Our gait laboratory needs a pneumatic knee-ankle-foot orthosis for the left leg. We will use it to study how people adapt when the knee and ankle are helped or resisted in walking. Wearers walk on a treadmill indoors for sessions of an hour or so. Each orthosis is made to a scan of one wearer's leg, and we need three a year.

The hip must stay free and the toes must be able to bend. With the air vented, the joints must swing freely. The wearer stands on their own leg, but the joints must stop before the limb is forced. We need the force of every actuator, not just the pressure. A helper must be able to put it on and take it off without tools.

Regulators, valves, amplifier and computer stand beside the treadmill. Air comes through 1/4 inch tube, and force sensors get 10 V from the amplifier.

The maker is a prototype workshop with machining, sheet-metal, welding, printing, moulding, laminating, casting and textile work in house or at nearby suppliers.

| Need | Target or limit |
|---|---|
| Wearer | 92 kg; foot 280 x 102 mm |
| Joint axes | ankle 84 mm above floor, knee 460 mm above ankle |
| Knee travel | straight to at least 65° |
| Ankle travel | at least 10° toes up, 25° toes down |
| Knee torque, both ways, over its travel | 12 N m; 16 N m peak |
| Ankle torque, toes down | 55 N m with foot level; 64 N m peak |
| Ankle torque, toes up | 15 N m with foot level |
| Speed | knee 380°/s, ankle 280°/s |
| Air | 6.2 bar at most |
| Mass on the leg | 4.2 kg |
| Height above floor, leads excepted | 1,000 mm |

The designer's answer:

**What the leg and the air ask for**

The hardest demand is ankle push-off: 64 N m at up to 280°/s (4.9 rad/s), or 313 W if both come together. The second load case is the wearer's weight on a stopped ankle. I take 903 N acting 93 mm ahead of the axis, which is 84 N m; at the sole's front edge, 150 mm ahead, it would be 135. The third is every actuator at full pressure and full stretch, because a control fault can cause that.

**Choosing what pulls**

| Question | Chosen | Alternative, and why it loses |
|---|---|---|
| Actuator | Latex tube in a braid | A cylinder for 518 N at 6.2 bar needs 835 mm² of piston, a 33 mm bore, and 81 mm of stroke for 43° on a 108 mm lever. That puts a rigid tube and rod beside the calf. A vented braid hangs slack. |
| Knee lever | About 30 mm at best | 60 mm needs 75 mm of travel over 72°. The shortest knee muscle has under 150 mm of free braid, and a braid shortens by a third at most. |
| Force sensor | Through-hole cell on top of the bracket | An in-line cell takes its length out of the braid. |
| Shells | Sintered PA12 | Carbon laminate is lighter, but needs lay-up on a form for each wearer, and its pads, pockets and mortises added. |
| Opening | Hinged doors in front | Rear doors would carry the ankle's 720 N pull. |

A braid only pulls, so each direction needs its own. The ankle has one in front and one behind. The knee has an extensor and a flexor on each side, which keeps the kneecap free. That makes six.

**Torque from braid and lever**

Of 6.2 bar the bladder takes about 1. The plantar flexor's braid has a widest bore of 36 mm, or 1,018 mm². With the foot level its strands lie at 35.7°:

- Pull: 0.52 MPa x 1,018 mm² x (3cos²35.7° − 1) ≈ 518 N.
- Torque: 518 N x 108 mm = 56 N m.
- At 15° toes up the strands draw in to 29.2°: 681 N x 94 mm = 64 N m. For strength I take 720 N.

At the straight knee the two flexors give (480 + 460) N x 28 mm = 26 N m. As they shorten they weaken, to 13 N m at 40° and 7 at 60°. The extensors give about 12, 17 and 14 N m at 0, 40 and 60°. Spare holes in the anchor arms allow longer levers.

**A knee hinge that is pulled from outside**

Each knee pivot joins a 5 mm tongue to a fork with a 6 mm gap. The muscles pull outside the side bars and tilt the tongue, by an estimated 15 N m at worst. Bronze thrust washers 19 mm across take this before the bush binds. They are picked from shim at assembly for 0.1 to 0.2 mm of end play.

A nose on the tongue stops the knee at straight and a heel stops it at 72°. Farther round, the thigh shell's rim would reach the calf's load cell.

**An ankle stop that carries body weight**

Four dowel pins on each side stand on a 13 mm radius and run in two arc slots. Two pins a side bear at each stop, so each takes 84,000 / (4 x 13) = 1,615 N. The force acts 3 mm from the plate's face and bends a 6 mm pin to 1,615 x 3 / 21.2 = 228 MPa. Its seat in the 7075 plate governs, at about 410 MPa. The stops come at 15° up and 28° down.

The ankle plate runs on up inside the strut to the knee bar's lower rivet. Metal therefore joins ankle to knee, but with one rivet a side the nylon must carry the bending there.

**Doors with muscles on them**

Both extensors hang on the thigh door and the dorsiflexor on the shin door. Each door has two aluminium butt hinges, whose leaves sit on printed studs and a rivet. Tenons take the free edge in and out and downward, so the ladder strap only has to hold the door shut, on the shin against 290 N. No air may go in while a door is open: the hinges alone would overload the nylon. A reed switch at each door therefore keeps the air shut off and the muscles vented until that door is drawn home, at the cost of two more leads. It faces its magnet across the seam, 7 mm away, and is to let go at 13 mm: the door is then 6 mm out, and its tenons are still at least 6 mm in. That distance must be tried on every orthosis before it is worn. The switch feels the door, not its strap: with a strap loose the air still comes on, and the muscles could pull the door open faster than they vent. The helper must therefore tug at both straps before air is let in. The hazard stays open until a switch feels each strap too.

The outer extensor crosses the thigh opening. Its lower eye is held by a knurled nut and lifts out by hand.

**Measuring each pull**

Eye bolt and top screw tighten on a 33 mm sleeve. Bracket, seat and cell together are 31 or 32 mm high, so the sleeve runs free and the whole pull squeezes the cell. A 4.4 kN cell with a 9.6 mm bore passes the sleeve, but 720 N uses only 16 % of its range.

**Materials and processes at three a year**

No shape justifies a mould, and the shells differ for each wearer.

| Pieces | Material | Process, and what it asks |
|---|---|---|
| Thigh, shank and foot shells | PA12 | Sintered from the scan; thigh cuff and strut tips split to fit our powder bed |
| Liners | Foam | Cut flat and, where curved, rolled warm, so each bends one way at most |
| Knee bars, ankle plates, stirrups | 7075-T6 | Laser-cut, drilled or reamed; bars and plates bent, stirrup slots milled |
| Knee heads | 7075-T6 | Milled, edges rounded |
| Thigh brackets, anchors, heel spur | 420 stainless | Laser-cut, hardened; brackets and anchors bent first |
| Shank brackets, gussets | 42CrMo4 | Welded, then hardened and nickel-plated |
| Pivot sleeves; bushes | 303; phosphor bronze | Turned |
| Inlet plugs; end plugs | 6061-T6; acetal | Turned; only the inlet is tapped |

The extensor bracket settles the steel: 460 N x 54.5 mm on the section through its upper screw hole gives 523 MPa, too much for annealed 304.

Tube, braid, clamps, load cells, forged eye bolts, hinges, buckles, door switches and air fittings are bought. The knee's lower eyes have wide shoulders because the extensors pull them sideways.

**Air and signal lines**

Each muscle takes air through a side nipple of 3 mm bore, a short polyurethane stub and a push-in union. Each cell's thin lead ends in a keyed plug. The door switches have two-pin plugs, and a cell's four pins can't enter their sockets. Both switches are wired in series with the hand-held stop, so a broken lead vents the muscles too. No valve or board rides on the leg.

**Building and servicing it**

1. Fit the spur and instep clip to the foot.
2. Stack the knee and ankle hinges on the bench.
3. Rivet the ankles into the shank, then the shank to the foot, and line the foot.
4. Bond the thigh cuff, rivet in the knee hinges and join it to the shank.
5. Add anchor stems, doors with their switches and magnets, brackets, the other liners and anchor arms.
6. Hang the cells, then the muscles.

Clamps are cut to change a bladder; the shells stay together.

**Check against the brief**

| Target | Verdict |
|---|---|
| Fit to leg and foot | To be tested on each wearer; axes at 84 and 544 mm |
| Wearer 92 kg | To be tested: at the ankle stop the pins' seats bear 410 MPa, but 660 with the weight at the sole's front edge, so thicker ankle plates must be worked out; the riveted nylon round them is unproven |
| Knee travel 65° | Met: 0 to 72° |
| Ankle travel 10° / 25° | Met: 15° / 28° |
| Stops before the limb is forced | To be tested: a wearer whose ankle moves less than that needs shorter stirrup slots |
| Knee 12 N m both ways | Missed: flexion falls below it past about 43°; extension just reaches it at straight with rigid shells, so the door's give takes it below, and it is only 11 N m at 70° |
| Knee 16 N m peak | Flexion met, 26 N m. Extension missed: 17 N m with rigid shells, but the door's give may cost 2 to 3, which leaves 14 to 15 |
| Ankle 55 N m, level | To be tested: 56 N m on paper, only 1 above the target, and each millimetre of give in shell, bracket and spur costs about 0.7 |
| Ankle 64 N m peak | Missed once that give is counted: 64 N m on paper, with no margin and at the 15° stop only; the plantar flexor must be stronger |
| Toes up 15 N m, level | Met on paper: 19 N m |
| Speed | To be tested; the 3 mm nipples are the narrowest passage |
| Air 6.2 bar | To be tested: shells estimated at 15 to 22 MPa, and every muscle needs a leak test |
| Mass 4.2 kg | Missed: estimated 4.9 kg |
| Height 1,000 mm | Met: about 890 mm to the top cell, at its highest with the knee a little bent |
| Free toes and hip | Hip met: nothing crosses it. Toes not shown: the sole ends 150 mm ahead of the ankle, at or past the toe joints, and must be trimmed to the scan |
| On and off without tools | To be tested: the hand nut has a locking insert that fingers must overcome, and the foot must pass under the closed instep bridge |
| Free swing when vented | To be tested: the braids hang slack, but hinge friction is unmeasured |
| Force of every actuator | Met; the extensors pull at an angle to their cells, so these are calibrated in place |
| Three a year | Met: no moulds; hardening and plating are bought in |
| Sessions of an hour | Not shown: the fatigue life of bladders, nylon and the 523 MPa brackets must be worked out and tested |

The excess mass comes from nylon walls of 4 to 9 mm and from sizing every anchor for full pressure. Carbon laminate could cut it, but whether to 4.2 kg, with stronger knee and ankle muscles aboard, must be worked out first. It also needs a form for each wearer: will the laboratory pay for that, or accept the weight? Knee flexion fades because a shortened braid is weak; early in swing the shank's own motion must carry it. To reach the knee's torque both ways, stronger muscles have to be sized: flexion is down to about 6 N m at 65°, so the flexors need twice their pull. Brackets, anchors, knee hinges, doors and shells must be strengthened for the higher pulls; mass will grow. The 72° stop also means that the wearer can't sit with this knee at a right angle.

The model that follows doesn't have the stronger knee and ankle muscles, the thicker ankle plates or the strap switches yet. They hold up its release; the shells' material waits for the laboratory's answer.

design.py (build123d, millimetres) builds the pieces and their assembly, and ends with product, the parts list, where each made piece names the folder of its shop programs. Its other words: bodies: what moves as one, the first standing still; joins: how the copies of a body hold; joints: a tree, each at 0 in the pose drawn; holds_by: the pair that keeps a setting, or hand, or load; stops: copies that meet at the end of a range; cables: drawn only; order: each copy with the way it comes from, and how far; show: about six seconds of the product at work; stands: false if it is held, hung or bolted down; slings: cloth or cord fast to two bodies; yearly: how many are made in a year; spec: the ratings, loads, sizes and flows of such a product; drives: what moves each axis; balances: it walks, flies, swims or balances; tolerances: datums, sizes and fits that matter, by piece. Part 1 of 3:

FILE: design.py
"""Pneumatic knee-ankle-foot orthosis for a left leg: two free hinges, pulled by six braided air muscles."""
import math
from functools import cache

from build123d import *

# x points to the heel, y to the other leg, z up.

LATERAL, MEDIAL = -1, 1
SIDES = (LATERAL, MEDIAL)

# Axes
ANKLE_Z = 84
KNEE_X, KNEE_Z = -3, 544
KNEE_BEND = 12
KNEE_FLEXION, PLANTAR_FLEXION, DORSIFLEXION = 72, 28, 15

# The cast of the leg, as rows: height, front, rear, lateral, medial, fullness, taper toward the rear
THIGH_CAST = (
    (54, -78, 80, -72, 73, 2.2, 0),
    (119, -88, 83, -69, 88, 2.2, 0),
    (184, -92, 86, -66, 103, 2.2, 0),
    (249, -91, 92, -63, 115, 2.2, 0),
    (314, -83, 97, -60, 123, 2.2, 0),
)
SHANK_CAST = (
    (50, -50, 52, -51, 51, 2.4, 0),
    (110, -45, 50, -51, 51, 2.4, 0),
    (170, -43, 52, -53, 53, 2.3, 0),
    (230, -47, 62, -57, 57, 2.2, 0),
    (290, -54, 74, -61, 61, 2.2, 0),
    (350, -60, 78, -66, 66, 2.2, 0),
    (410, -62, 77, -69, 69, 2.2, 0),
    (470, -62, 74, -70, 70, 2.2, 0),
)
TOE_OUT = 4
FOOT_CAST = (
    (-4, -187, 52, -52, 46, 3.8, 0.46),
    (10, -191, 66, -59, 53, 3.7, 0.39),
    (24, -190, 71, -61, 55, 3.4, 0.33),
    (38, -178, 72, -59, 53, 3, 0.26),
    (52, -154, 71, -54, 48, 2.7, 0.16),
    (66, -125, 70, -49, 43, 2.5, 0.08),
    (80, -96, 69, -45, 39, 2.5, 0.02),
    (94, -67, 68, -42, 36, 2.5, 0),
)
# Its inside, for a foot 280 long and 102 wide: the wall is 4 to 5 at the heel, 8 at the roots of the instep bridge and 9 at its crown
FOOT_ROOM = (
    (-4, -175, 47, -40, 34, 3.8, 0.4),
    (10, -177, 61, -51, 45, 3.7, 0.33),
    (24, -173, 67, -53, 47, 3.4, 0.27),
    (38, -158, 67, -52, 46, 3, 0.21),
    (52, -133, 66, -47, 41, 2.7, 0.12),
    (66, -104, 65, -43, 37, 2.5, 0.05),
    (80, -76, 64, -39, 33, 2.5, 0),
    (94, -47, 63, -36, 30, 2.5, 0),
)
THIGH_WALLS = (4, 4.5, 5.5, 6.5, 7.5)  # row by row, thickest where the muscles pull
SHANK_WALL, SOLE_T = 7, 6

# Padding, cut from foam sheet and warmed into place. Each piece is drawn straight between two rows; the foam stretches into what is left of the double curve
LINER, FOOT_LINER, MOLESKIN = 4, 3, 2
# Fullness, and the two rows. The instep's rows stand across the foot: x, lateral, medial, lowest, highest
THIGH_REAR_FORM = (2.2, (54, -78, 74, -68, 70), (314, -84, 87, -53, 123))
THIGH_LOWER_FORM = (2.2, (54, -77, 78, -68, 69), (175, -87, 80, -61, 96))
THIGH_UPPER_FORM = (2.2, THIGH_LOWER_FORM[2], (314, -81, 89, -52, 122))
CALF_FORM = (2.2, (302, -51, 70, -56, 56), (470, -57, 71, -64, 64))
STRUT_FORM = (2.2, (100, -35, 36, -42, 42), (302, -48, 69, -54, 54))
HEEL_FORM = (2.5, (10, -342, 64, -54, 48), (80, -109, 67, -42, 36))
INSTEP_FORM = (2, (-140, -60, 55, -24, 50), (-60, -55, 48, -24, 85))
COLLAR_FORM = (2.5, (40, -173, 73, -52, 46), (70, -119, 69, -45, 39))
INSTEP_SEAM = -64

# Trim lines of the thigh, round its middle: angle from the rear toward the other leg, lower edge, upper edge
THIGH_MIDDLE = (0, 15)
THIGH_TRIM = (
    (0, 116, 234), (20, 110, 225), (40, 98, 215), (60, 82, 215), (80, 71, 229), (100, 68, 247),
    (120, 71, 251), (140, 79, 258), (160, 87, 268), (180, 89, 276), (200, 80, 283), (220, 72, 288),
    (240, 70, 292), (260, 72, 295), (280, 78, 291), (300, 99, 277), (320, 120, 261), (340, 122, 247),
)
# The rear of the cuff joins both knee bars; its front is a door, hinged at the inner slit, that laps over the outer ridge as far as the seam
THIGH_SLIT_X, THIGH_SLIT_ENDS, THIGH_SEAM, SEAM_GAP = -48, (76, 251), 272, 1
THIGH_SPLIT, SPLICE_ANGLES, SPLICE_T, GLUE_LINE = 13, (5, 26), 4, 0.15  # the rear is wider than the powder bed: two pieces, bonded in a lap
SPLICE_KEY_Z, SPLICE_KEY = 170, (24, 16)  # a key under the lap sets their height
SHELL_CORNER = 9

# Trim lines of shank and foot, from the side
SHANK_BOTTOM, SHANK_TOP, SHIN_SEAM = 109, 458, -22
STRUT_SPLIT = 160  # the powder bed ends here, so the struts' tips are pieces of their own
SHANK_VENTS, VENT_D = ((283, 446), (283, 423), (318, 408)), 3
SHANK_FRONT_EDGE = ((-18, SHANK_BOTTOM), (-13, 165), (-14, 219), (-20, 280), (SHIN_SEAM, 330))
SHANK_TOP_EDGE = ((14, SHANK_TOP), (27, 452), (42, 438), (60, 432), (90, 431))
SHANK_ARCH = ((0, 302), (18, 300), (30, 294), (37, 286), (43, 273), (48, 251), (54, 211), (60, 176), (66, 146), (73, 105))  # under the calf: angle from the rear, height
SHIN_TOP_EDGE = ((SHIN_SEAM - SEAM_GAP, 446), (-40, 443), (-54, 430), (-75, 420))
SHIN_BOTTOM_EDGE = ((-75, 321), (-56, 326), (-41, 332), (SHIN_SEAM - SEAM_GAP, 331))
SHIN_LINER_BOTTOM, SHIN_LINER_TOP = 335, ((0, 428), (20, 432), (40, 441), (65, 445))  # from the front
HEEL_LIFT, ARCH = 6, (-88, -48)  # the sole is flat over its whole width, and the footbed rises over the spur; a shoe goes over it
HEEL_POCKETS, HEEL_POCKET = ((-38, -28, 26), (-38, 22, 20), (-13, -25, 20), (-13, 21, 14), (12, -22, 14), (12, 20, 10)), (22, 8)  # in the sole, each side of the spur
HEEL_RIM, HEEL_PAD_X, HEEL_PAD_DROP = 62, 46, 16
FOOT_RIM = ((90, HEEL_RIM), (HEEL_PAD_X - 1, HEEL_RIM), (40, 72), (18, 72), (0, 66), (-30, 64))
INSTEP_EDGE = ((-30, 64), (-48, 48), (-66, 39), (-83, 52), (-102, 86))
TOE_EDGE = ((-140, 72), (-126, 49), (-119, 30), (-120, 15), (-130, SOLE_T))  # nylon needs long roots that sweep into the toe plate
TOE_RIM = 14  # of the toe plate, beside the insole

# Fasteners
BUTTON_HEADS = {4: (7.6, 2.2, 2.5), 5: (9.5, 2.75, 3)}  # ISO 7380: across, high, key
CLEARANCE = {4: 4.5, 5: 5.5, 6: 6.6}
RIVET_D, RIVET_HOLE, RIVET_HEAD, RIVET_RISE, RIVET_SPOT = 4, 4.2, 7, 2.4, 9.6
# Rivets through the shells are semi-tubular: the shank doesn't swell, and the hollow end is closed on metal, never on plastic
OVAL_HEAD, OVAL_RISE, RIVET_BORE, CLINCH_D, CLINCH_H = 8, 1.6, 2.8, 6.5, 0.9
BURR_D, BURR_BORE, BURR_T = 9, 4.3, 0.8  # ISO 7089 M4
WALL_GRIP, FOOT_GRIP = 4.2, 3.2  # plastic left over a sunk washer
SUNK_HEADS = {4: (8.96, 2.5), 5: (11.2, 3)}  # ISO 10642: across, key
NUT_AF, NUT_T, NUT_COLLAR = 10, 5.2, 1.8  # ISO 7040 M6
HAND_NUT_D, HAND_NUT_RIM, HAND_NUT_NECK, HAND_NUT_H, HAND_NUT_FLUTES = 20, 6, 12, 16, 24
END_CORNER = 2

# Pivot, the same in all four hinges: a flanged sleeve is pressed into the inner plate, the rest is stacked on it
# The muscles tilt the tongue in its fork. The thrust washers take that before the bush binds: they are greased, and picked at assembly
# from shim of 0.3 to 0.6 to set 0.1 to 0.2 of end play
TONGUE_T, THRUST_T, THRUST_D, FORK_GAP, INNER_PLATE_T = 5, 0.4, 19, 6, 5
SLEEVE_D, RUNNING_PLAY, BUSH_D, BUSH_GRIP = 8, 0.08, 10, 0.03  # pressing in closes the bush by 0.03
SLEEVE_SEAT_D, SLEEVE_SEAT_L, SLEEVE_FLANGE_D, SLEEVE_FLANGE_T, PIVOT_HOLE, LEAD_IN = 8.5, 4.7, 13, 1, 5.2, 0.3

# Knee hinge, with its pivot set to the rear
KNEE_Y, KNEE_OFFSET, BAR_W = 73, 14, 19
TONGUE_R, STOP_HEIGHT, STOP_W = 13, 14, 9  # inside the fork
HEEL_FACE, HEEL_TIP = 9, 4  # at full flexion the upper bar's rear edge lands on a heel of the tongue: 55 MPa at 100 N m
CHEEK_W, CHEEK_TOP, CHEEK_R, CHEEK_ROUND, OUTER_CHEEK_T = 23, 45, 14, 3, 6
BAR_SCREWS, BAR_THREAD, BAR_SCREW_HOLE = (21, 36), 5, 5.1  # above the pivot, from the inside
UPPER_BAR_LEGS, UPPER_BAR_R = (33, 120), 36
UPPER_BAR_FLARE = {LATERAL: -3, MEDIAL: 13}
UPPER_BAR_RIVET, UPPER_BAR_SLOTS, BAR_SLOT_W = 90, ((59, 46), (106, 16)), 8  # the slots key it into its epoxy: middle and length
RIDGE_W, RIDGE_SKIN, POCKET_SKIN, POCKET_PLAY = 26, 2, 1.5, 0.15
LOWER_BAR_X, LOWER_BAR_CRANK_Z, LOWER_BAR_LEAN = 6, 438, 10
TONGUE_FLARE = 60  # from the crank: the bar starts to widen into its tongue behind the stem, which still shares its bending there
LOWER_BAR_LEGS, LOWER_BAR_R, LOWER_BAR_TUCK = (119, 152), 25, 4
LOWER_BAR_RIVETS = (23, 112)

# Knee anchors: the front arm lies on the stem's flange and the rear arm under it, so that neither eye swings to dead centre
STEM_W, STEM_T, STEM_REACH, STEM_R = 19, 5, 38, 8
STEM_LEG = {LATERAL: 88, MEDIAL: 86}
STEM_RIVETS, STEM_BOLT = (16, 51), 28
ARMS_W, ARMS_T, ARMS_R = 16, 4, 6
ARMS = {"front": (146, 18, 13, 46), "rear": (10, 40, 10, 38)}  # swept out from the rear, droop, root, length
ARMS_HOLES, ARMS_HOLE_D = (8, 18, 28), 6.4  # the muscles hang in the first; the others give longer levers
PIN_D, PIN_L, PIN_AT, PIN_TAIL_W = 3, 12, 9, 10  # keeps the arms from turning on their bolt; it is 3.25 across before it is driven in

# Ankle hinge. Its upper plate runs on up inside the strut and shares the knee bar's lower rivet
ANKLE_Y = 44  # inner face of the upper plate: 5 clear of each ankle bone
ANKLE_PLATE_D, ANKLE_BAR_W, UPRIGHT_TOP, UPRIGHT_WEB = 42, 16, 328, 2
ANKLE_PLATE_RIVETS, STRUT_SKIN, STRUT_RIDGE_L = (34, 48), 5, 96
STIRRUP_D, STIRRUP_L, STIRRUP_SKIN = 42, 67, 3
STIRRUP_RIVETS = ((41, 0), (58, 1))  # down, to the rear: it fits one way round only
STIRRUP_BLEND = (22, 8, 26)  # its boss is faired into the wall: depth, spread downward, spread to front and rear
ANKLE_ROOM = 24
CAP_D, CAP_T, CAP_FLAT, CAP_RIM = 38, 2, 34, 1.2
# Two hardened pins a side bear at each stop. The wearer's weight on the forefoot, 84 N m, bends them to 230 MPa and presses their seats with 410
STOP_PIN_D, STOP_PIN_L, STOP_PIN_R, STOP_PIN_ANGLES = 6, 14, 13, ((-15, 40), (140, 195))  # ISO 8734; from the rear upward
STOP_PIN_SEAT, CAP_HOLE, STOP_SLOT_W = 5.98, 6.2, 6.6  # each pair of pins runs in a milled arc slot of the stirrup

# Thigh brackets: leg, reach, screws from the top, spare holes from the shell, the pull rod's hole
BRACKET_W, BRACKET_T, BRACKET_R = 16, 5, 8
EXTENSOR_BRACKET = (64, 77, (23, 55), (28, 42), 57)
FLEXOR_BRACKET = (86, 62, (27, 73), (24,), 38)
# Where they sit: angle round the thigh, height of the top, twist, lean toward the muscle's line, height of the pad
BRACKET_SEATS = {
    "lateral extensor": (231, 298, 0, 6, 5), "medial extensor": (141, 250, 20, -8, 4),
    "lateral flexor": (290, 282, 0, 0, 6), "medial flexor": (50, 206, 0, 9, 7),
}
BACKING_W, BACKING_END = 12, 8
BACKING = {4: (5, 6), 5: (3, 8)}  # for each thread: plastic left over the plate, thickness of the plate

# Shank brackets
SHANK_BRACKET = (112, 58, (45, 100), (), 46)
SHANK_BRACKET_W, SHANK_BRACKET_T, SHANK_BRACKET_R, SHANK_PAD = 20, 6, 12, 4
SHANK_SEATS = {"dorsiflexor": (180, 441), "plantar flexor": (0, 461)}
SHANK_MIDDLE = (8, 0)
GUSSET, GUSSET_T, GUSSET_RELIEF = 29, 3, SHANK_BRACKET_R
BLOCK_L, BLOCK_W, BLOCK_T, BLOCK_CORNER = 88, 22, 8, 3
BLOCK_HOLES, BLOCK_HOLE_PITCH = 12, 14.5  # they lighten it between the screws

# Doors. Each swings on two extruded butt hinges that are let in from the inside, with their pins in the seam near the outer face
DOORS = {"thigh": (MEDIAL, THIGH_SLIT_X, (110, 222), -1, 80), "shin": (LATERAL, SHIN_SEAM - SEAM_GAP / 2, (354, 423), 2.5, 90)}  # side, seam, heights, depth, swing
# The muscles load a hinge with up to 710 N, which is 90 MPa at its knuckle. Each leaf sits on two studs of the shell and a rivet: 15 MPa in the nylon without the glue
LEAF_L, LEAF_W, LEAF_T, HINGE_PIN, KNUCKLE_R, KNUCKLE_L, KNUCKLE_PLAY = 38, 20, 3, 4, 4.5, 19, 0.1
LEAF_HOLES, LEAF_COVER, LEAF_PLAY, LEAF_PAD = 12.5, 4, 0.3, (6, 16, 10)  # the thin thigh wall is padded over each leaf: depth and spreads
STUD_D, STUD_TIP, STUD_HOLE, STUD_PITCH = 7, 6, 7.3, 24
# Tenons take a door's free edge, in and out and downward, so that its strap has only to draw it shut
LAP_T, LAP_PLAY, TAKE_UP, LAP_BOSS, LAP_GRIP = 2.7, 0.3, 4, 1.5, 2.2
THIGH_TENONS, TENON_L, TENON_T, TENON_AIM = ((135, 165), (188, 209), (221, 238)), 13, 5, 8  # from and to, along the ridge
SHIN_TENON, SHIN_TENON_L, SHIN_TENON_T, SHIN_TENON_OUT, SHIN_BOSS = (344, 394), 12, 3.5, 0.5, 4.5
TENON_PLAY, TENON_END_PLAY, TENON_LEAD, MORTISE_LEAD = 0.4, 0.6, (6, 2.5, 1), (2, 1.5, 0.5)  # lead-ins: length, off each edge, off each face
LAP_RIVETS = ((108, 0), (215, 7))  # along the ridge, forward; the upper one is spare, for a second strap
# The dorsiflexor pulls the shin's strap with 290 N: 15 MPa at a tooth's root, 10 on the pawl's two teeth
LADDER_W, LADDER_T, LADDER_R, LADDER_ROOT, LADDER_RAIL, LADDER_PITCH, TOOTH = 16, 3, 8, 8, 1.5, 3, (2, 1.2, 0.6)  # a tooth's ramp, height and face
LADDERS = {"thigh": ((19, 36), (-19,), (0,)), "shin": ((52, 20, 26), (-33, -18), (0, 13))}  # legs as far as the buckle's middle, bends, rivets
LADDER_TAIL = 60  # past the buckle's middle, to pull by: the pawl catches while the door is still 45 open
SHIN_LADDER_DOWN = 8  # it crosses the inner knee bar high up, where the dorsiflexor pulls the seam open
BUCKLE_W, BUCKLE_L, BUCKLE_BASE, BUCKLE_H, BUCKLE_RIVET = 22, 46, 2, 13, 18
PAWL_PIVOT, PAWL_PIN, PAWL_AT, PAWL_TAIL, PAWL_LIFT = (-4, 9.5), 3, 8, 9, 15
# A reed switch and its magnet, in like cases, face each other across each door's seam. On the thigh they leave room for the lap's take-up
CONTACT_L, CONTACT_W, CONTACT_H, CONTACT_PITCH = 28, 7, 7, 14
THIGH_SWITCH, SHIN_SWITCH = (72, -27), 5.1  # along the ridge and forward; forward of the seam

# Foot fittings
SPUR_T, SPUR_W, SPUR_NOSE_W, SPUR_FRONT, SPUR_REAR, SPUR_EYE = 6, 24, 13, -46, 117, 104  # as thick all along as its eye bolt's thread needs
SPUR_Y, SPUR_SCREWS, SPUR_PLAY = 0, (-36, 1, 38), 0.3  # let into the sole
SPUR_SLOT = (20, 7)  # between the screws, where it is bent less than at the heel
SOLE_STRIP_W, SOLE_STRIP_T = 10, 4  # flush with the footbed, under the insole
STRAP_X, STRAP_W, STRAP_T, STRAP_FOOT = -46, 38, 2, 19
STRAP_LEGS, STRAP_R, STRAP_BEND, STRAP_RIVET = (34, 135), 20, 90, 16
STRAP_Y, STRAP_FLARE = {LATERAL: 54, MEDIAL: 48}, 6  # it lies along the wall, which widens toward the toes
HOOK_TAPE_H = 26
CLIP_SEAT, CLIP_SLOPE = (-115, -11, 73), 27
CLIP_W, CLIP_T, CLIP_LEGS, CLIP_SCREWS, CLIP_EYE = 15, 3, (23, 11), (6, 16), 5.5
CLIP_WEB, CLIP_BACKING_T, CLIP_BACKING_END = 7, 4, 6
RING_WIRE, RING_W, RING_H, RING_BEND, RING_SLEEVE = 3.5, 24, 20, 4, (6, 9)
INSOLE_T, INSOLE_R = 3, 40
INSOLE_LOBES = ((-119, -39, 25), (-124, 15, 25), (-45, 14, 25), (32, -1, 26), (-40, -26, 25))

# Load cell and its pull rod. Eye bolt and screw are tightened on the ends of a sleeve that is longer than bracket, seat and cell together
# and runs free in them, so the cell has no preload and the whole pull squeezes it
CELL_D, CELL_H, CELL_BORE, CELL_HUB, CELL_HUB_H = 38, 13, 9.6, 15, 1
GUARD_D, GUARD_L, LEAD_D = 3.5, 38, 1.6
LEAD_RUN, LONG_LEAD_RUN = (120, 22, 18), (200, 85, 42)  # reach, rise and slope at its plug; the long one crosses the top of the thigh
PLUG_D, PLUG_L, PLUG_BOOT, PLUG_SHROUD, PLUG_PIN_R = 7, 24, 9, 5, 1.3
SEAT_D, SEAT_T, SEAT_HUB, SEAT_HUB_H = 41, 7, 13, 5
SEAT_RECESS, SEAT_FLOOR = 30, 2.5  # the cell stands on its rim
PULL_D, PULL_L = 9, 33
EYE_R, EYE_WIRE, EYE_DROP, EYE_COLLAR_T = 10.75, 4.5, 16, 2
PLAIN_ROOT, SHOULDER_ROOT = (11, 8, 5), (15, 13, 9)  # collar, and the neck's foot and top
# The knee's lower eyes are pulled sideways, the extensors' with up to 435 N: they are forged onto a wide shoulder, and stand in the plane of that pull
EYE_TURNS = {"lateral extensor": 27, "medial extensor": -30}
LONG_SHANK, SHORT_SHANK, SPUR_SHANK = 14, 12, SPUR_T

# Muscle end, measured from the middle of its eye
HEAD_TOP, HEAD_CONE, PORT_AT, HEAD_BOTTOM, BARB_END, NECK_END, BELLY_START = 14, 16, 21, 28, 41, 39, 42
BORE_D, BLADDER_D, NECK_D, BRAID_T = 9.5, 12.7, 19.5, 1
# Each braid: its bore with the strands at 90 degrees, and how wide it hangs. The two set how hard it can pull at full pressure
BRAIDS = {
    "plantar flexor": (36, 23), "dorsiflexor": (32, 24.5), "lateral extensor": (32, 23), "medial extensor": (32, 24),
    "lateral flexor": (32, 20), "medial flexor": (32, 19),
}
# Stretched over the barb, the bladder's wall is 1.3; the clamp squeezes it to 1
HEAD_TOP_D, BARB_D, BARB_GROOVE, AIRWAY_D, PORT_SPOT = 14, 15.5, (30.5, 33.5, 14.3), 7.5, 8.5
CLAMP_AT, CLAMP_W, CLAMP_T, EAR_W, EAR_H = 32, 8, 1, 6, 4.5
LOOP_W, LOOP_T, LOOP_R, TAIL_L = 10, 1.5, 3.4, 18
# 1/4 inch air tube
TUBE_D, TUBE_BORE, TUBE_L = 6.35, 4.1, 48
RISING_STUB, STUB_LEGS, STUB_R, STUB_RISE = "lateral flexor", (12, 22), 30, 32
NIPPLE_D, NIPPLE_L, NIPPLE_THREAD, NIPPLE_BARB, NIPPLE_RIDGE, NIPPLE_BORE = 8.5, 10, 6, 9, 4.8, 3  # the thread is M6
UNION_D, UNION_L, UNION_WAIST, UNION_DEPTH = 15, 40, 11, 15

# How each muscle hangs: way of its air stub, of its upper end, its belly, way of its lower end, way of its lead
MUSCLES = {
    "plantar flexor": ((1, 0, 0), (-0.05, 0, -1), (122, 6, 230), (0.05, 0, 1), (1, 0.1, 0)),
    "dorsiflexor": ((-1, -0.1, 0), (0.08, 0.2, -1), (-105, 18, 250), (-0.05, 0.25, 1), (-1, 0.5, 0)),
    "lateral extensor": ((-1, 0.55, 0), (-0.35, -0.35, -1), (-56, -142, 705), (-0.25, -0.1, 1), (1, 0.8, 0)),
    "lateral flexor": ((-1, -0.7, 0), (-0.35, -0.08, -1), (50, -113, 680), (0.1, -0.1, 1), (1, 0.9, 0)),
    "medial extensor": ((-1, 0.75, 0), (0.05, 0, -1), (-54, 132, 656), (-0.28, 0.14, 1), (-1, 0.2, 0)),
    "medial flexor": ((1, -0.5, 0), (-0.2, 0, -1), (92, 114, 598), (1, 0, 0.8), (1, -0.1, 0)),
}

FAR = 200
TOED = Rot(0, 0, TOE_OUT)
ON = (Align.CENTER, Align.CENTER, Align.MIN)
UNDER = (Align.CENTER, Align.CENTER, Align.MAX)


# ---------------------------------------------------------------- the cast and its trim lines

def girth(row, t):
    """The point at parameter t (radians) on one row of a cast."""
    z, x0, x1, y0, y1, n, taper = row
    along, across = (math.copysign(abs(v) ** (2 / n), v) for v in (math.cos(t), math.sin(t)))
    return Vector((x0 + x1) / 2 + (x1 - x0) / 2 * along, (y0 + y1) / 2 + (y1 - y0) / 2 * across * (1 - taper * along), z)


def row_wire(row, start):
    turns = [math.radians(start + 15 * i) for i in range(24)]
    even = [math.atan2(*(math.copysign(abs(v) ** (row[5] / 2), v) for v in (math.sin(t), math.cos(t)))) for t in turns]
    return Wire([Edge.make_spline([girth(row, t) for t in even], periodic=True, parameters=list(range(25)))])


@cache
def cast(rows, depth=0, start=0):
    """The limb as a solid, depth under the shell's outer face: one depth, or one for each row."""
    sections = []
    for k, row in enumerate(rows):
        below, above = rows[max(k - 1, 0)], rows[min(k + 1, len(rows) - 1)]
        inward = [(depth[k] if isinstance(depth, tuple) else depth) * math.hypot(1, (above[i] - below[i]) / (above[0] - below[0])) for i in (1, 2, 3, 4)]
        sections.append(row_wire((row[0], row[1] + inward[0], row[2] - inward[1], row[3] + inward[2], row[4] - inward[3], *row[5:]), start))
    return Solid.make_loft(sections)


def foot_cast(rows):
    return cast(rows, 0, 180).moved(TOED)


def row_at(rows, z):
    below, above = next(pair for pair in zip(rows, rows[1:]) if pair[1][0] >= z)
    return [a + (b - a) * (z - below[0]) / (above[0] - below[0]) for a, b in zip(below, above)]


def breadth(rows, side, x, z):
    """How far the cast reaches to one side, at that x and height."""
    _, x0, x1, y0, y1, n, _ = row_at(rows, z)
    return side * (y0 + y1) / 2 + (y1 - y0) / 2 * (1 - abs((2 * x - x0 - x1) / (x1 - x0)) ** n) ** (1 / n)


def skin_point(rows, middle, angle, z):
    """Where the ray from the limb's middle at that angle and height leaves the cast."""
    row = row_at(rows, z)
    low, high = math.radians(angle - 60), math.radians(angle + 60)
    for _ in range(40):
        point = girth(row, (low + high) / 2)
        ahead = (point.Y - middle[1]) * math.cos(math.radians(angle)) > (point.X - middle[0]) * math.sin(math.radians(angle))
        low, high = (low, (low + high) / 2) if ahead else ((low + high) / 2, high)
    return point


def seat(rows, middle, angle, z, lift=0, span=20):
    """A place on the shell: x up along it, z out of it."""
    up = (skin_point(rows, middle, angle, z + span) - skin_point(rows, middle, angle, z - span)).normalized()
    out = (skin_point(rows, middle, angle + 3, z) - skin_point(rows, middle, angle - 3, z)).cross(up).normalized()
    return Location(Plane(skin_point(rows, middle, angle, z) + out * lift, up, out))


def thigh_edges(angle):
    """Lower and upper edge of the thigh shell at an angle."""
    step = THIGH_TRIM[1][0]
    k, t = divmod(angle / step, 1)
    a, b, c, d = (THIGH_TRIM[int(k + i) % len(THIGH_TRIM)] for i in (-1, 0, 1, 2))
    return [b[i] + t / 2 * (c[i] - a[i] + t * (2 * a[i] - 5 * b[i] + 4 * c[i] - d[i] + t * (3 * (b[i] - c[i]) + d[i] - a[i]))) for i in (1, 2)]


def radial(angle, middle=THIGH_MIDDLE):
    return Plane((*middle, 0), (math.cos(math.radians(angle)), math.sin(math.radians(angle)), 0), (math.sin(math.radians(angle)), -math.cos(math.radians(angle)), 0))


@cache
def thigh_zone(first, last, round_first=True, round_last=True):
    """What the trim lines keep between two angles, with rounded corners."""
    count = round((last - first) / 10)
    sections = []
    for angle in (first + (last - first) * i / count for i in range(count + 1)):
        low, high = thigh_edges(angle)
        sections.append(radial(angle) * Wire.make_polygon([(45, low), (135, low), (135, high), (45, high)]))
    zone = Solid.make_loft(sections)
    ends = [radial(a) for a, wanted in ((first, round_first), (last, round_last)) if wanted]
    corners = [e for e in zone.edges() for p in ends if all(abs(p.to_local_coords(e @ t).Z) < 1e-3 for t in (0, 1)) and abs((e % 0.5).Z) < 0.1]
    return zone.fillet(SHELL_CORNER, corners) if corners else zone


def side_view(*runs):
    """A trim line seen from the side: each run is a curve, and straight lines join them."""
    with BuildSketch(Plane.XZ) as sketch:
        with BuildLine():
            for run, following in zip(runs, runs[1:] + runs[:1]):
                if len(run) > 2:
                    Spline(*run)
                elif len(run) == 2:
                    Line(*run)
                if run[-1] != following[0]:
                    Line(run[-1], following[0])
        make_face()
    return sketch.sketch


def points(*corners):
    return [(corner,) for corner in corners]


def shank_trim():
    return side_view(SHANK_FRONT_EDGE, *points((SHIN_SEAM, SHANK_TOP - 4), (SHIN_SEAM + 4, SHANK_TOP)), SHANK_TOP_EDGE, *points((90, SHANK_BOTTOM)))


@cache
def shank_arch():
    edge, low = [(-angle, z) for angle, z in SHANK_ARCH[:0:-1]] + list(SHANK_ARCH), SHANK_BOTTOM - 9
    return Solid.make_loft([radial(angle, SHANK_MIDDLE) * Wire.make_polygon([(20, low), (90, low), (90, z), (20, z)]) for angle, z in edge])


def shin_trim():
    return side_view(SHIN_TOP_EDGE, SHIN_BOTTOM_EDGE)


def footbed():
    return side_view(*points((-FAR, SOLE_T), (ARCH[0], SOLE_T), (ARCH[1], HEEL_LIFT + SOLE_T), (90, HEEL_LIFT + SOLE_T), (90, FAR), (-FAR, FAR)))


def foot_trim():
    return side_view(*points((-FAR, 0), (90, 0), *FOOT_RIM[:-1]), INSTEP_EDGE, TOE_EDGE, *points((-FAR, SOLE_T)))


# ---------------------------------------------------------------- bent strip

def leg_places(t, r, lengths, angles, base=0):
    """The start of each straight leg of a bent strip: x along it, its underside on z = 0."""
    places = [Location()]
    for length, angle in zip(lengths, angles):
        centre = t + r if angle > 0 else -r
        places.append(places[-1] * Pos(length, 0, centre) * Rot(0, -angle, 0) * Pos(0, 0, -centre))
    return [places[base].inverse() * place for place in places]


def strip_section(t, r, lengths, angles, base=0):
    places = leg_places(t, r, lengths, angles, base)

    def at(k, x, z):
        point = (places[k] * Pos(x, 0, z)).position
        return point.X, point.Z

    with BuildSketch(Plane.XZ) as sketch:
        with BuildLine():
            for z in (0, t):
                for k, length in enumerate(lengths):
                    Line(at(k, 0, z), at(k, length, z))
                for k, angle in enumerate(angles):
                    RadiusArc(at(k, lengths[k], z), at(k + 1, 0, z), -(r + t - z) if angle > 0 else r + z)
            Line(at(0, 0, 0), at(0, 0, t))
            Line(at(-1, lengths[-1], 0), at(-1, lengths[-1], t))
        make_face()
    return sketch.sketch


def round_ended(bend, width, ends=(0, -1)):
    """A bent strip with the corners of its ends rounded."""
    places, lengths = leg_places(*bend), bend[2]
    with BuildPart() as part:
        extrude(strip_section(*bend), width / 2, both=True)
        corners = [(places[k] * Pos(lengths[k] if k else 0, way * width / 2, bend[0] / 2)).position for k in ends for way in (-1, 1)]
        fillet([edge for edge in part.edges() if any((edge.center() - corner).length < 0.01 for corner in corners)], END_CORNER)
    return part.part


def angle_bend(t, r, leg, reach):
    return t, r, (leg - r - t, reach - r - t), (90,)


def bracket_bend(sizes):
    t, r = (SHANK_BRACKET_T, SHANK_BRACKET_R) if sizes == SHANK_BRACKET else (BRACKET_T, BRACKET_R)
    return angle_bend(t, r, *sizes[:2])


def flange_hole(sizes, out):
    """On top of a bracket's flange, with z into it."""
    t, r, _, _ = bend = bracket_bend(sizes)
    return leg_places(*bend)[1] * Pos(out - r - t, 0, 0)


def upper_bar_bend(side):
    return FORK_GAP, UPPER_BAR_R, UPPER_BAR_LEGS, (UPPER_BAR_FLARE[side],)


def arm_bend(arm):
    return ARMS_T, ARMS_R, ARMS[arm][2:], (-ARMS[arm][1],)


def ladder_bend(limb):
    (*legs, last), bends, _ = LADDERS[limb]
    return LADDER_T, LADDER_R, (*legs, last + LADDER_TAIL), bends


STEM_BEND = {side: angle_bend(STEM_T, STEM_R, leg, STEM_REACH) for side, leg in STEM_LEG.items()}
LOWER_BAR_BEND = (TONGUE_T, LOWER_BAR_R, LOWER_BAR_LEGS, (-LOWER_BAR_TUCK,))
STRAP_FOLD = (STRAP_T, STRAP_R, STRAP_LEGS, (-STRAP_BEND,))
CLIP_BEND = (CLIP_T, CLIP_T, CLIP_LEGS, (90 - CLIP_SLOPE,))
ARCH_SLOPE = math.degrees(math.atan2(HEEL_LIFT, ARCH[1] - ARCH[0]))
ARCH_EASE = INSOLE_R * math.tan(math.radians(ARCH_SLOPE / 2))
INSOLE_FRONT = -152
INSOLE_BEND = (INSOLE_T, INSOLE_R, (ARCH[0] - INSOLE_FRONT - ARCH_EASE, math.hypot(HEEL_LIFT, ARCH[1] - ARCH[0]) - 2 * ARCH_EASE, 115), (ARCH_SLOPE, -ARCH_SLOPE))


# ---------------------------------------------------------------- places

def flank(side, x, y, z, up=1):
    """A place on one side of the leg, y from its middle: x up (or down), z outward."""
    return Location(Plane((x, side * y, z), (0, 0, up), (0, side, 0)))


FLIP = Rot(180, 0, 0)
THIGH = Pos(KNEE_X, 0, KNEE_Z) * Rot(0, KNEE_BEND, 0)
FORK_Y = KNEE_Y - FORK_GAP / 2
TONGUE_Y = KNEE_Y - TONGUE_T / 2
STIRRUP_Y = ANKLE_Y + INNER_PLATE_T + (FORK_GAP - TONGUE_T) / 2
RIDGE_TOP = FORK_GAP + RIDGE_SKIN
LAP_TOP = RIDGE_TOP + LAP_PLAY + LAP_T
LEAF_FACE = LEAF_T - KNUCKLE_R


def upper_bar_place(side):
    return flank(side, -KNEE_OFFSET, FORK_Y, STOP_HEIGHT)


def pocket_place(side):
    return upper_bar_place(side) * leg_places(*upper_bar_bend(side))[1]


def ridge_rivet_place(side):
    """Its head lies inside the shell, and it is closed on the bar."""
    return pocket_place(side) * Pos(UPPER_BAR_RIVET, 0, -POCKET_SKIN) * FLIP


def lower_bar_place(side):
    return flank(side, LOWER_BAR_X, TONGUE_Y, KNEE_Z, -1)


def lower_leg_place(side):
    return lower_bar_place(side) * leg_places(*LOWER_BAR_BEND)[1]


def bar_rivet_place(side, k):
    return lower_leg_place(side) * Pos(LOWER_BAR_RIVETS[k], 0, TONGUE_T)


# The ankle plate's upright leans back to the knee bar's lower rivet, and bends out to lie along that bar
SPLICE_GRIP = TONGUE_T + UPRIGHT_WEB + INNER_PLATE_T
SPLICE = (bar_rivet_place(MEDIAL, 1) * Pos(0, 0, -SPLICE_GRIP)).position - Vector(0, ANKLE_Y, ANKLE_Z)
UPRIGHT_LEAN, TUCK = math.degrees(math.atan2(SPLICE.X, SPLICE.Z)), math.radians(LOWER_BAR_TUCK)
UPRIGHT_EASE = (LOWER_BAR_R + INNER_PLATE_T) * math.tan(TUCK / 2)
UPRIGHT_RIVET = SPLICE.Y / math.sin(TUCK) - UPRIGHT_EASE
UPRIGHT_LEGS = (math.hypot(SPLICE.X, SPLICE.Z) - SPLICE.Y / math.tan(TUCK) - UPRIGHT_EASE, UPRIGHT_RIVET + UPRIGHT_TOP - ANKLE_Z - SPLICE.Z)
UPRIGHT_BEND = (INNER_PLATE_T, LOWER_BAR_R, UPRIGHT_LEGS, (LOWER_BAR_TUCK,))


def upright_place(side):
    return Pos(0, 0, ANKLE_Z) * Rot(0, UPRIGHT_LEAN, 0) * flank(side, 0, ANKLE_Y, 0)


def strut_rivet_places(side):
    return [upright_place(side) * Pos(up, 0, INNER_PLATE_T + STRUT_SKIN) for up in ANKLE_PLATE_RIVETS]


def stirrup_place(side):
    """Both stirrups lie the same way round: x down, y to the rear."""
    return flank(LATERAL, 0, STIRRUP_Y if side == LATERAL else -STIRRUP_Y - TONGUE_T, ANKLE_Z, -1)


def stirrup_rivet_places(side):
    return [flank(side, rear, STIRRUP_Y + TONGUE_T + STIRRUP_SKIN, ANKLE_Z - down) for down, rear in STIRRUP_RIVETS]


def stem_place(side):
    return Pos(LOWER_BAR_X, 0, LOWER_BAR_CRANK_Z) * Rot(0, -LOWER_BAR_LEAN, 0) * flank(side, 0, TONGUE_Y + TONGUE_T, 0)


def arms_middle(side):
    """On top of the stem's flange, at its bolt; x points to the rear."""
    return stem_place(side) * Pos(STEM_LEG[side], 0, STEM_BOLT) * Rot(0, 90, 0) * Rot(0, 0, side * 90)


def arm_place(side, arm):
    return arms_middle(side) * Pos(0, 0, 0 if arm == "front" else -STEM_T - ARMS_T) * Rot(0, 0, side * ARMS[arm][0])


def arm_hole(arm, along):
    return leg_places(*arm_bend(arm))[1] * Pos(along, 0, 0)


def arm_pins(arm):
    """An arm fits either side of the knee, so it has a pin hole for each."""
    return [Rot(0, 0, side * (90 + ARMS[arm][0])) * Pos(PIN_AT, 0, 0) for side in SIDES]


def bracket_sizes(name):
    return SHANK_BRACKET if name in SHANK_SEATS else EXTENSOR_BRACKET if "extensor" in name else FLEXOR_BRACKET


def bracket_thread(name):
    return 5 if name in SHANK_SEATS else 4


def screw_pitch(sizes):
    return sizes[2][1] - sizes[2][0]


@cache
def pad_place(name):
    """On the shell's pad, midway between the bracket's screws."""
    drop = sum(bracket_sizes(name)[2]) / 2
    if name in SHANK_SEATS:
        return seat(SHANK_CAST, SHANK_MIDDLE, SHANK_SEATS[name][0], SHANK_SEATS[name][1] - drop, SHANK_PAD)
    angle, top, twist, lean, pad = BRACKET_SEATS[name]
    wedge = BRACKET_W / 2 * math.tan(math.radians(twist))
    return seat(THIGH_CAST, THIGH_MIDDLE, angle, top - drop, pad + wedge) * Rot(-twist, 0, lean)


def pad_in_leg(name):
    return pad_place(name) if name in SHANK_SEATS else THIGH * pad_place(name)


def bracket_place(name):
    sizes = bracket_sizes(name)
    return pad_in_leg(name) * Pos(sum(sizes[2]) / 2 - sizes[0], 0, BLOCK_T * (name in SHANK_SEATS))


def bracket_screw_places(name):
    sizes = bracket_sizes(name)
    return [bracket_place(name) * Pos(sizes[0] - down, 0, bracket_bend(sizes)[0]) for down in sizes[2]]


def backing_place(name):
    return pad_in_leg(name) * Pos(0, 0, -sum(BACKING[bracket_thread(name)]))


def turned_to(place, way):
    """The same place, turned about its z until x points that way."""
    plane = Plane(place)
    return Location(Plane(plane.origin, Vector(way) - plane.z_dir * Vector(way).dot(plane.z_dir), plane.z_dir))


def cell_seat_place(name):
    sizes = bracket_sizes(name)
    return turned_to(bracket_place(name) * flange_hole(sizes, sizes[4]) * FLIP, MUSCLES[name][4])


def cell_place(name):
    return cell_seat_place(name) * Pos(0, 0, SEAT_HUB_H + SEAT_T)


def lead_end(name):
    reach, rise, slope = LONG_LEAD_RUN if name == "lateral extensor" else LEAD_RUN
    return cell_place(name) * Pos(CELL_D / 2 + GUARD_L + reach, 0, CELL_H / 2 + rise) * Rot(0, 90 - slope, 0)


def pull_sleeve_place(name):
    return cell_place(name) * Pos(0, 0, CELL_H + CELL_HUB_H - PULL_L)


def upper_eye_place(name):
    return turned_to(pull_sleeve_place(name), MUSCLES[name][0])


CLIP = Pos(CLIP_SEAT) * Rot(0, -CLIP_SLOPE, 0) * Pos(-CLIP_LEGS[0] / 2, 0, 0)
CLIP_MIDDLE = CLIP * Pos(sum(CLIP_SCREWS) / 2, 0, 0)
RING = Pos((CLIP * leg_places(*CLIP_BEND)[1] * Pos(CLIP_LEGS[1] - CLIP_EYE, 0, CLIP_T / 2)).position) * Pos(0, 0, (CLIP_EYE - RING_WIRE) / 2 - 0.4)
SPUR_TOP = Pos(SPUR_EYE, SPUR_Y, SPUR_T)


def anchor_hole(name):
    """Under the anchor's arm, at the hole that the muscle hangs in."""
    side, arm = LATERAL if "lateral" in name else MEDIAL, "front" if "extensor" in name else "rear"
    return arm_place(side, arm) * arm_hole(arm, ARMS_HOLES[0])


def lower_eye_place(name):
    if name == "dorsiflexor":
        return RING * Pos(0, 0, RING_H - EYE_R - EYE_DROP + RING_WIRE / 2) * FLIP
    if name == "plantar flexor":
        return SPUR_TOP * FLIP
    return anchor_hole(name) * Pos(0, 0, ARMS_T) * FLIP * Rot(0, 0, EYE_TURNS.get(name, 0))


def hung(eye, way):
    """A muscle's end in its eye, swung until the muscle leaves that way."""
    plane, way = Plane(eye), Vector(way).normalized()
    swing = math.degrees(math.atan2(-way.dot(plane.x_dir), -way.dot(plane.z_dir)))
    tip = math.degrees(math.asin(way.dot(plane.y_dir)))
    return eye * Pos(0, 0, -EYE_DROP) * Rot(0, swing, 0) * Pos(0, 0, -EYE_R) * Rot(tip, 0, 0) * Pos(0, 0, EYE_R)


def upper_end(name):
    return hung(upper_eye_place(name), MUSCLES[name][1])


def lower_end(name):
    return hung(lower_eye_place(name), MUSCLES[name][3])


def port_place(name):
    return upper_end(name) * Pos(PORT_SPOT, 0, -PORT_AT) * Rot(0, 90, 0)


def stub_top():
    return Pos(-STUB_R, 0, STUB_LEGS[0]) * Rot(0, -STUB_RISE, 0) * Pos(STUB_R, 0, STUB_LEGS[1])


def union_place(name):
    if name == RISING_STUB:
        return port_place(name) * Pos(0, 0, NIPPLE_L) * stub_top() * Pos(0, 0, -UNION_DEPTH)
    return port_place(name) * Pos(0, 0, NIPPLE_L + TUBE_L - UNION_DEPTH)


def seam_line(rows, side, x, heights, depth):
    """Two places on a straight line under a seam: x along the line, y forward, z outward."""
    low, high = (Vector(x, side * (breadth(rows, side, x, z) - depth), z) for z in heights)
    along = (low - high).normalized() * side
    return [Location(Plane(point, along, along.cross(Vector(-1, 0, 0)))) for point in (low, high)]


CASTS = {"thigh": THIGH_CAST, "shin": SHANK_CAST}
FRAMES = {"thigh": THIGH, "shin": Location()}


def hinge_places(limb):
    return seam_line(CASTS[limb], *DOORS[limb][:4])


def leaf_places(limb, door):
    """The hinge leaves of a door or of the shell that it hangs on, turned to lie along the wall."""
    side, x, heights, *_ = DOORS[limb]
    rises = [breadth(CASTS[limb], side, x - LEAF_W if door else x + LEAF_W, z) - breadth(CASTS[limb], side, x, z) for z in heights]
    return [place * Rot(0, 0, 0 if door else 180) * Rot(math.degrees(math.atan2(rise, LEAF_W)), 0, 0) for place, rise in zip(hinge_places(limb), rises)]


def leaf_rivet_places(limb, door):
    return [place * Pos(0, LEAF_HOLES, LEAF_FACE + LEAF_COVER) for place in leaf_places(limb, door)]


def lap_rivet_place(k):
    return pocket_place(LATERAL) * Pos(*LAP_RIVETS[k], LAP_TOP + LAP_BOSS)


def ladder_place(limb):
    """Under the end of the ladder strap that is riveted to the door; x runs along the strap."""
    if limb == "thigh":
        return lap_rivet_place(0) * Rot(0, 0, -90) * Pos(-LADDER_ROOT, 0, 0)
    return lower_leg_place(MEDIAL) * Pos(SHIN_LADDER_DOWN, BAR_W / 2, TONGUE_T + LAP_PLAY) * Rot(0, 0, -90) * leg_places(*ladder_bend(limb), 1)[0]


def ladder_rivet_places(limb):
    return [ladder_place(limb) * Pos(LADDER_ROOT + along, 0, 0) for along in LADDERS[limb][2]]


def buckle_place(limb):
    return ladder_place(limb) * leg_places(*ladder_bend(limb))[-1] * Pos(LADDERS[limb][0][-1], 0, -BUCKLE_BASE - 0.1)


def buckle_rivet_places(limb):
    return [buckle_place(limb) * Pos(end * BUCKLE_RIVET, 0, 0) for end in (-1, 1)]


def strap_place(side):
    return Rot(0, 0, TOE_OUT - side * STRAP_FLARE) * flank(side, STRAP_X, STRAP_Y[side], STRAP_FOOT)


# ---------------------------------------------------------------- features that the shells share

def raised_pad(place, length, width, depth, corner=4):
    with BuildPart() as pad:
        with BuildSketch():
            RectangleRounded(length, width, corner)
        extrude(amount=-depth)
    return pad.part.moved(place)


def sloped_pad(place, length, width, depth, along, across, corner=4):
    """A pad whose flanks spread, to lead its load into the wall."""
    with BuildPart() as pad:
        with BuildSketch():
            RectangleRounded(length, width, corner)
        with BuildSketch(Plane.XY.offset(-depth)):
            RectangleRounded(length + 2 * along, width + 2 * across, corner + along)
        loft()
    return pad.part.moved(place)


def rivet_room(place, grip):
    """The hole of a rivet, with a spot face at each end of its grip."""
    with BuildPart() as room:
        Cylinder(RIVET_HOLE / 2, grip, align=UNDER)
        Cylinder(RIVET_SPOT / 2, 6, align=ON)
        with Locations((0, 0, -grip)):
            Cylinder(RIVET_SPOT / 2, 20, align=UNDER)
    return room.part.moved(place)


def rail(place, start, end, *corners):
    """A prism along the x of a place; its corners are (y, z)."""
    with BuildPart() as part:
        with BuildSketch(Plane.YZ.offset(start)):
            Polygon(*corners, align=None)
        extrude(amount=end - start, dir=(1, 0, 0))
    return part.part.moved(place)


def bracket_pad(name):
    if name in SHANK_SEATS:
        length, width, depth, spread = BLOCK_L + 2, BLOCK_W + 2, 10, 6
    else:
        length, width, depth, spread = screw_pitch(bracket_sizes(name)) + 2 * BACKING_END + 6, BRACKET_W + 5, 14 + BRACKET_SEATS[name][2] * 0.7, 12
    return sloped_pad(pad_place(name), length, width, depth, spread, spread)


def plate_room(place, pitch, end, thread, web):
    """Two screw holes, and the recess for the tapped plate behind them."""
    with BuildPart() as room:
        with BuildSketch(Plane.XY.offset(-web)):
            RectangleRounded(pitch + 2 * end + 0.6, BACKING_W + 0.6, 4)
        extrude(amount=-20)
        with GridLocations(pitch, 1, 2, 1):
            Cylinder(CLEARANCE[thread] / 2, 2 * web + 2)
    return room.part.moved(place)


def backing_room(name):
    thread = bracket_thread(name)
    return plate_room(pad_place(name), screw_pitch(bracket_sizes(name)), BACKING_END, thread, BACKING[thread][0])


def hinge_pads(door):
    return [sloped_pad(place * Pos(0, LEAF_W / 2, LEAF_FACE + LEAF_COVER - 0.1), LEAF_L + 6, LEAF_W + 6, *LEAF_PAD) for place in leaf_places("thigh", door)]


def hinge_rooms(limb, door):
    """Recesses for leaves and knuckles, and the bevel that lets the outer edges of the seam pass each other."""
    flare = math.tan(math.radians(DOORS[limb][-1] / 2))
    rooms = [rail(hinge_places(limb)[0], -FAR, FAR, (0, -1), (20 * flare, 19), (-20 * flare, 19))]
    length, r = LEAF_L + 2 * LEAF_PLAY, KNUCKLE_R + 0.5
    rooms += [raised_pad(place * Pos(0, LEAF_W / 2 - 3, LEAF_FACE), length, LEAF_W + 6 + 8 * LEAF_PLAY, 10, 1) for place in leaf_places(limb, door)]
    rooms += [rail(place, -length / 2, length / 2, (r, -12), (r, r), (-r, r), (-r, -12)) for place in leaf_places(limb, door)]
    return rooms + [rivet_room(place, LEAF_COVER + 1) for place in leaf_rivet_places(limb, door)]


def hinge_studs(limb, door):
    roots = [place * Pos(end * STUD_PITCH / 2, LEAF_HOLES, LEAF_FACE) * FLIP for place in leaf_places(limb, door) for end in (-1, 1)]
    return [Solid.make_cone(STUD_D / 2, STUD_TIP / 2, LEAF_T, Plane(root)) for root in roots]


def buckle_pad(limb):
    return sloped_pad(buckle_place(limb), BUCKLE_L + 2, BUCKLE_W + 1, 18, 5, 0, 1)


def buckle_rooms(limb):
    return [raised_pad(buckle_place(limb) * Pos(0, 0, 5), BUCKLE_L + 4, BUCKLE_W + 4, 5, 1), *[rivet_room(place, WALL_GRIP) for place in buckle_rivet_places(limb)]]


def ridge(side, length):
    """The thickening of the thigh shell in which a knee bar is bedded."""
    half = [(RIDGE_W / 2, -8), (RIDGE_W / 2, RIDGE_TOP - 2), (RIDGE_W / 2 - 2, RIDGE_TOP)]
    return rail(pocket_place(side), 5, length, *half, *[(-y, z) for y, z in half[::-1]])


def bar_rooms(side):
    with BuildPart() as pocket:
        with Locations((0, 0, FORK_GAP / 2)):
            Box(UPPER_BAR_LEGS[1], BAR_W + 2 * POCKET_PLAY, FORK_GAP + 2 * POCKET_PLAY, align=(Align.MIN, Align.CENTER, Align.CENTER))
    return [pocket.part.moved(pocket_place(side)), rivet_room(ridge_rivet_place(side), POCKET_SKIN + 1)]


def beyond_slit(door):
    """What lies on the other side of the thigh's inner slit, with a broken corner at each end of it."""
    toward = -1 if door else 1
    x, (low, high), corner = THIGH_SLIT_X + toward * SEAM_GAP / 2, THIGH_SLIT_ENDS, 5
    edge = [(x + toward * 3 * corner, low - 2 * corner), (x, low + corner), (x, high - corner), (x + toward * 3 * corner, high + 2 * corner)]
    outline = [*edge, (x - toward * 60, high + 2 * corner), (x - toward * 60, low - 4 * corner)]
    return Solid.extrude(Face(Wire.make_polygon([(x, 30, z) for x, z in outline])), (0, FAR, 0))

def beyond_ridge(door):
    """What lies on the other side of the thigh's outer seam."""
    near, far, top = (RIDGE_W / 2 + TAKE_UP, -40, RIDGE_TOP + LAP_PLAY) if door else (RIDGE_W / 2, 60, 20)
    return rail(pocket_place(LATERAL), 0, 270, (near, -30), (far, -30), (far, top), (near, top))


def stepped(place, *stations):
    """A bar along the z of a place, through rectangles: depth, width, thickness."""
    with BuildPart() as part:
        for depth, width, t in stations:
            with BuildSketch(Plane.XY.offset(depth)):
                Rectangle(width, t)
        loft(ruled=True)
    return part.part.moved(place)


def tenon(place, width, t, length, root):
    lead, edge, face = TENON_LEAD
    return stepped(place, (-root, width, t), (length - lead, width, t), (length, width - 2 * edge, t - 2 * face))


def mortise(place, width, t, depth):
    (lead, edge, face), wide, high = MORTISE_LEAD, width + 2 * TENON_END_PLAY, t + 2 * TENON_PLAY
    return stepped(place, (-lead, wide + 2 * edge, high + 2 * face), (lead, wide, high), (depth - TENON_LEAD[0], wide, high), (depth, wide, high - 2 * TENON_LEAD[2]))


def thigh_catches():
    """The mouths of the mortises in the front of the outer ridge, with their widths; z is the way that the door's edge comes."""
    return [(pocket_place(LATERAL) * Pos((low + high) / 2, RIDGE_W / 2, FORK_GAP / 2) * Rot(90 + TENON_AIM, 0, 0), high - low) for low, high in THIGH_TENONS]


def shin_seam():
    """Midway up the shin door's tenon: x along the inner seam, y forward, z outward."""
    return seam_line(SHANK_CAST, MEDIAL, SHIN_SEAM, SHIN_TENON, -SHIN_TENON_OUT)[1] * Pos((SHIN_TENON[1] - SHIN_TENON[0]) / 2, 0, 0)


def shin_catch():
    return shin_seam() * Rot(90, 0, 0), SHIN_TENON[1] - SHIN_TENON[0], SHIN_TENON_T


def shin_boss():
    half = (SHIN_TENON[1] - SHIN_TENON[0]) / 2 + 7
    return rail(shin_seam(), -half, half, (-16, SHIN_BOSS), (9, SHIN_BOSS), (16, -15), (-16, -15))


def switch_place(limb):
    """Under a door's reed switch; x is the way that its lead leaves. The thigh's sits on the cuff, the shin's on the door."""
    if limb == "thigh":
        return pocket_place(LATERAL) * Pos(*THIGH_SWITCH, LAP_TOP) * Rot(0, 0, -90)
    return shin_seam() * Pos(0, SHIN_SWITCH, SHIN_BOSS) * Rot(0, 0, 90)


def magnet_place(limb):
    return switch_place(limb) * Pos(-CONTACT_PITCH, 0, 0)


def switch_lead_ends(limb):
    """Where a switch's lead starts, and where its plug is; z runs along the lead."""
    start = FRAMES[limb] * switch_place(limb) * Pos(CONTACT_W / 2, 0, CONTACT_H / 2) * Rot(0, 90, 0)
    return start, start * Pos(0, 0, LEAD_RUN[0])


def splice_key(play):
    place = Pos(skin_point(THIGH_CAST, THIGH_MIDDLE, THIGH_SPLIT, SPLICE_KEY_Z)) * Rot(0, 0, THIGH_SPLIT) * Rot(0, 90, 0)
    return raised_pad(place * Pos(0, 0, 2), *[size + 2 * play for size in SPLICE_KEY], 12, 3)


# ---------------------------------------------------------------- shells

FRONT_IN_BED = Rot(0, 0, 30)  # the thigh's door is drawn as it lies in the powder
# Angles between which each is cut from the cast, rounded corners, and where the cast's own seam lies
THIGH_ZONES = {"front": ((112, THIGH_SEAM, False, True), 15), "side": ((-118, SPLICE_ANGLES[1], False, False), 195), "rear": ((THIGH_SPLIT + 0.1, 138, False, False), 195)}


def thigh_shell(which, pads, rooms, tenons=(), lying=Location()):
    zone, start = THIGH_ZONES[which]
    with BuildPart() as shell:
        add(cast(THIGH_CAST, 0, start))
        for pad in pads:
            add(pad)
        add(cast(THIGH_CAST, THIGH_WALLS, start), mode=Mode.SUBTRACT)
        add(thigh_zone(*zone), mode=Mode.INTERSECT)
        for room in rooms:
            add(room, mode=Mode.SUBTRACT)
        for tenon in tenons:
            add(tenon)
        add(shell.part.moved(lying), mode=Mode.REPLACE)
    return shell.part


def make_thigh_front_shell():
    edge = RIDGE_W / 2 + TAKE_UP
    lap = rail(pocket_place(LATERAL), 5, 265, (-22, -12), (edge + 16, -12), (edge + 5, LAP_TOP - 4), (edge - 2, LAP_TOP), (-22, LAP_TOP))
    bosses = [Solid.make_cone(LADDER_W / 2, LADDER_W / 2 + 2, LAP_BOSS + 0.5, Plane(lap_rivet_place(k) * FLIP)) for k in (0, 1)]
    rooms = [beyond_slit(True), beyond_ridge(True), *map(backing_room, EXTENSORS), *hinge_rooms("thigh", True), *[rivet_room(lap_rivet_place(k), LAP_GRIP) for k in (0, 1)]]
    tenons = [tenon(*catch, TENON_T, TENON_L, TAKE_UP + 2) for catch in thigh_catches()]
    return thigh_shell("front", [lap, *bosses, *map(bracket_pad, EXTENSORS), *hinge_pads(True)], rooms, tenons + hinge_studs("thigh", True), FRONT_IN_BED)


def thigh_sector(depth, first, last):
    rays = [radial(angle).from_local_coords((FAR, 0)) for angle in (first, last)]
    return cast(THIGH_CAST, depth, 195) & Solid.extrude(Face(Wire.make_polygon([THIGH_MIDDLE, *rays])), (0, 0, 180)).moved(Pos(0, 0, 80))


def make_thigh_side_shell():
    pads = [ridge(LATERAL, 265), thigh_sector(-SPLICE_T, SPLICE_ANGLES[0], SPLICE_ANGLES[1] + 5), bracket_pad("lateral flexor"), buckle_pad("thigh")]
    pads.append(raised_pad(switch_place("thigh"), CONTACT_W + 2, CONTACT_L + 2, 14, 2))
    rooms = [thigh_sector(-GLUE_LINE, THIGH_SPLIT, SPLICE_ANGLES[1] + 10) - splice_key(0), beyond_ridge(False), backing_room("lateral flexor")]
    rooms += [mortise(*catch, TENON_T, TENON_L + TAKE_UP) for catch in thigh_catches()]
    return thigh_shell("side", pads, rooms + bar_rooms(LATERAL) + buckle_rooms("thigh"))


def make_thigh_rear_shell():
    pads = [ridge(MEDIAL, UPPER_BAR_LEGS[1] + 8), bracket_pad("medial flexor"), *hinge_pads(False)]
    rooms = [beyond_slit(False), splice_key(LAP_PLAY), backing_room("medial flexor"), *bar_rooms(MEDIAL), *hinge_rooms("thigh", False)]
    return thigh_shell("rear", pads, rooms, hinge_studs("thigh", False))


def upright_strip(side, width, inner, outer, past):
    """A strip that follows the ankle plate's upright, between two distances from its inner face."""
    bend = (outer - inner, LOWER_BAR_R + INNER_PLATE_T - outer, (UPRIGHT_LEGS[0], UPRIGHT_LEGS[1] + past), (LOWER_BAR_TUCK,))
    return Solid.extrude(strip_section(*bend).face(), (0, width, 0)).moved(upright_place(side) * Pos(0, -width / 2, inner))
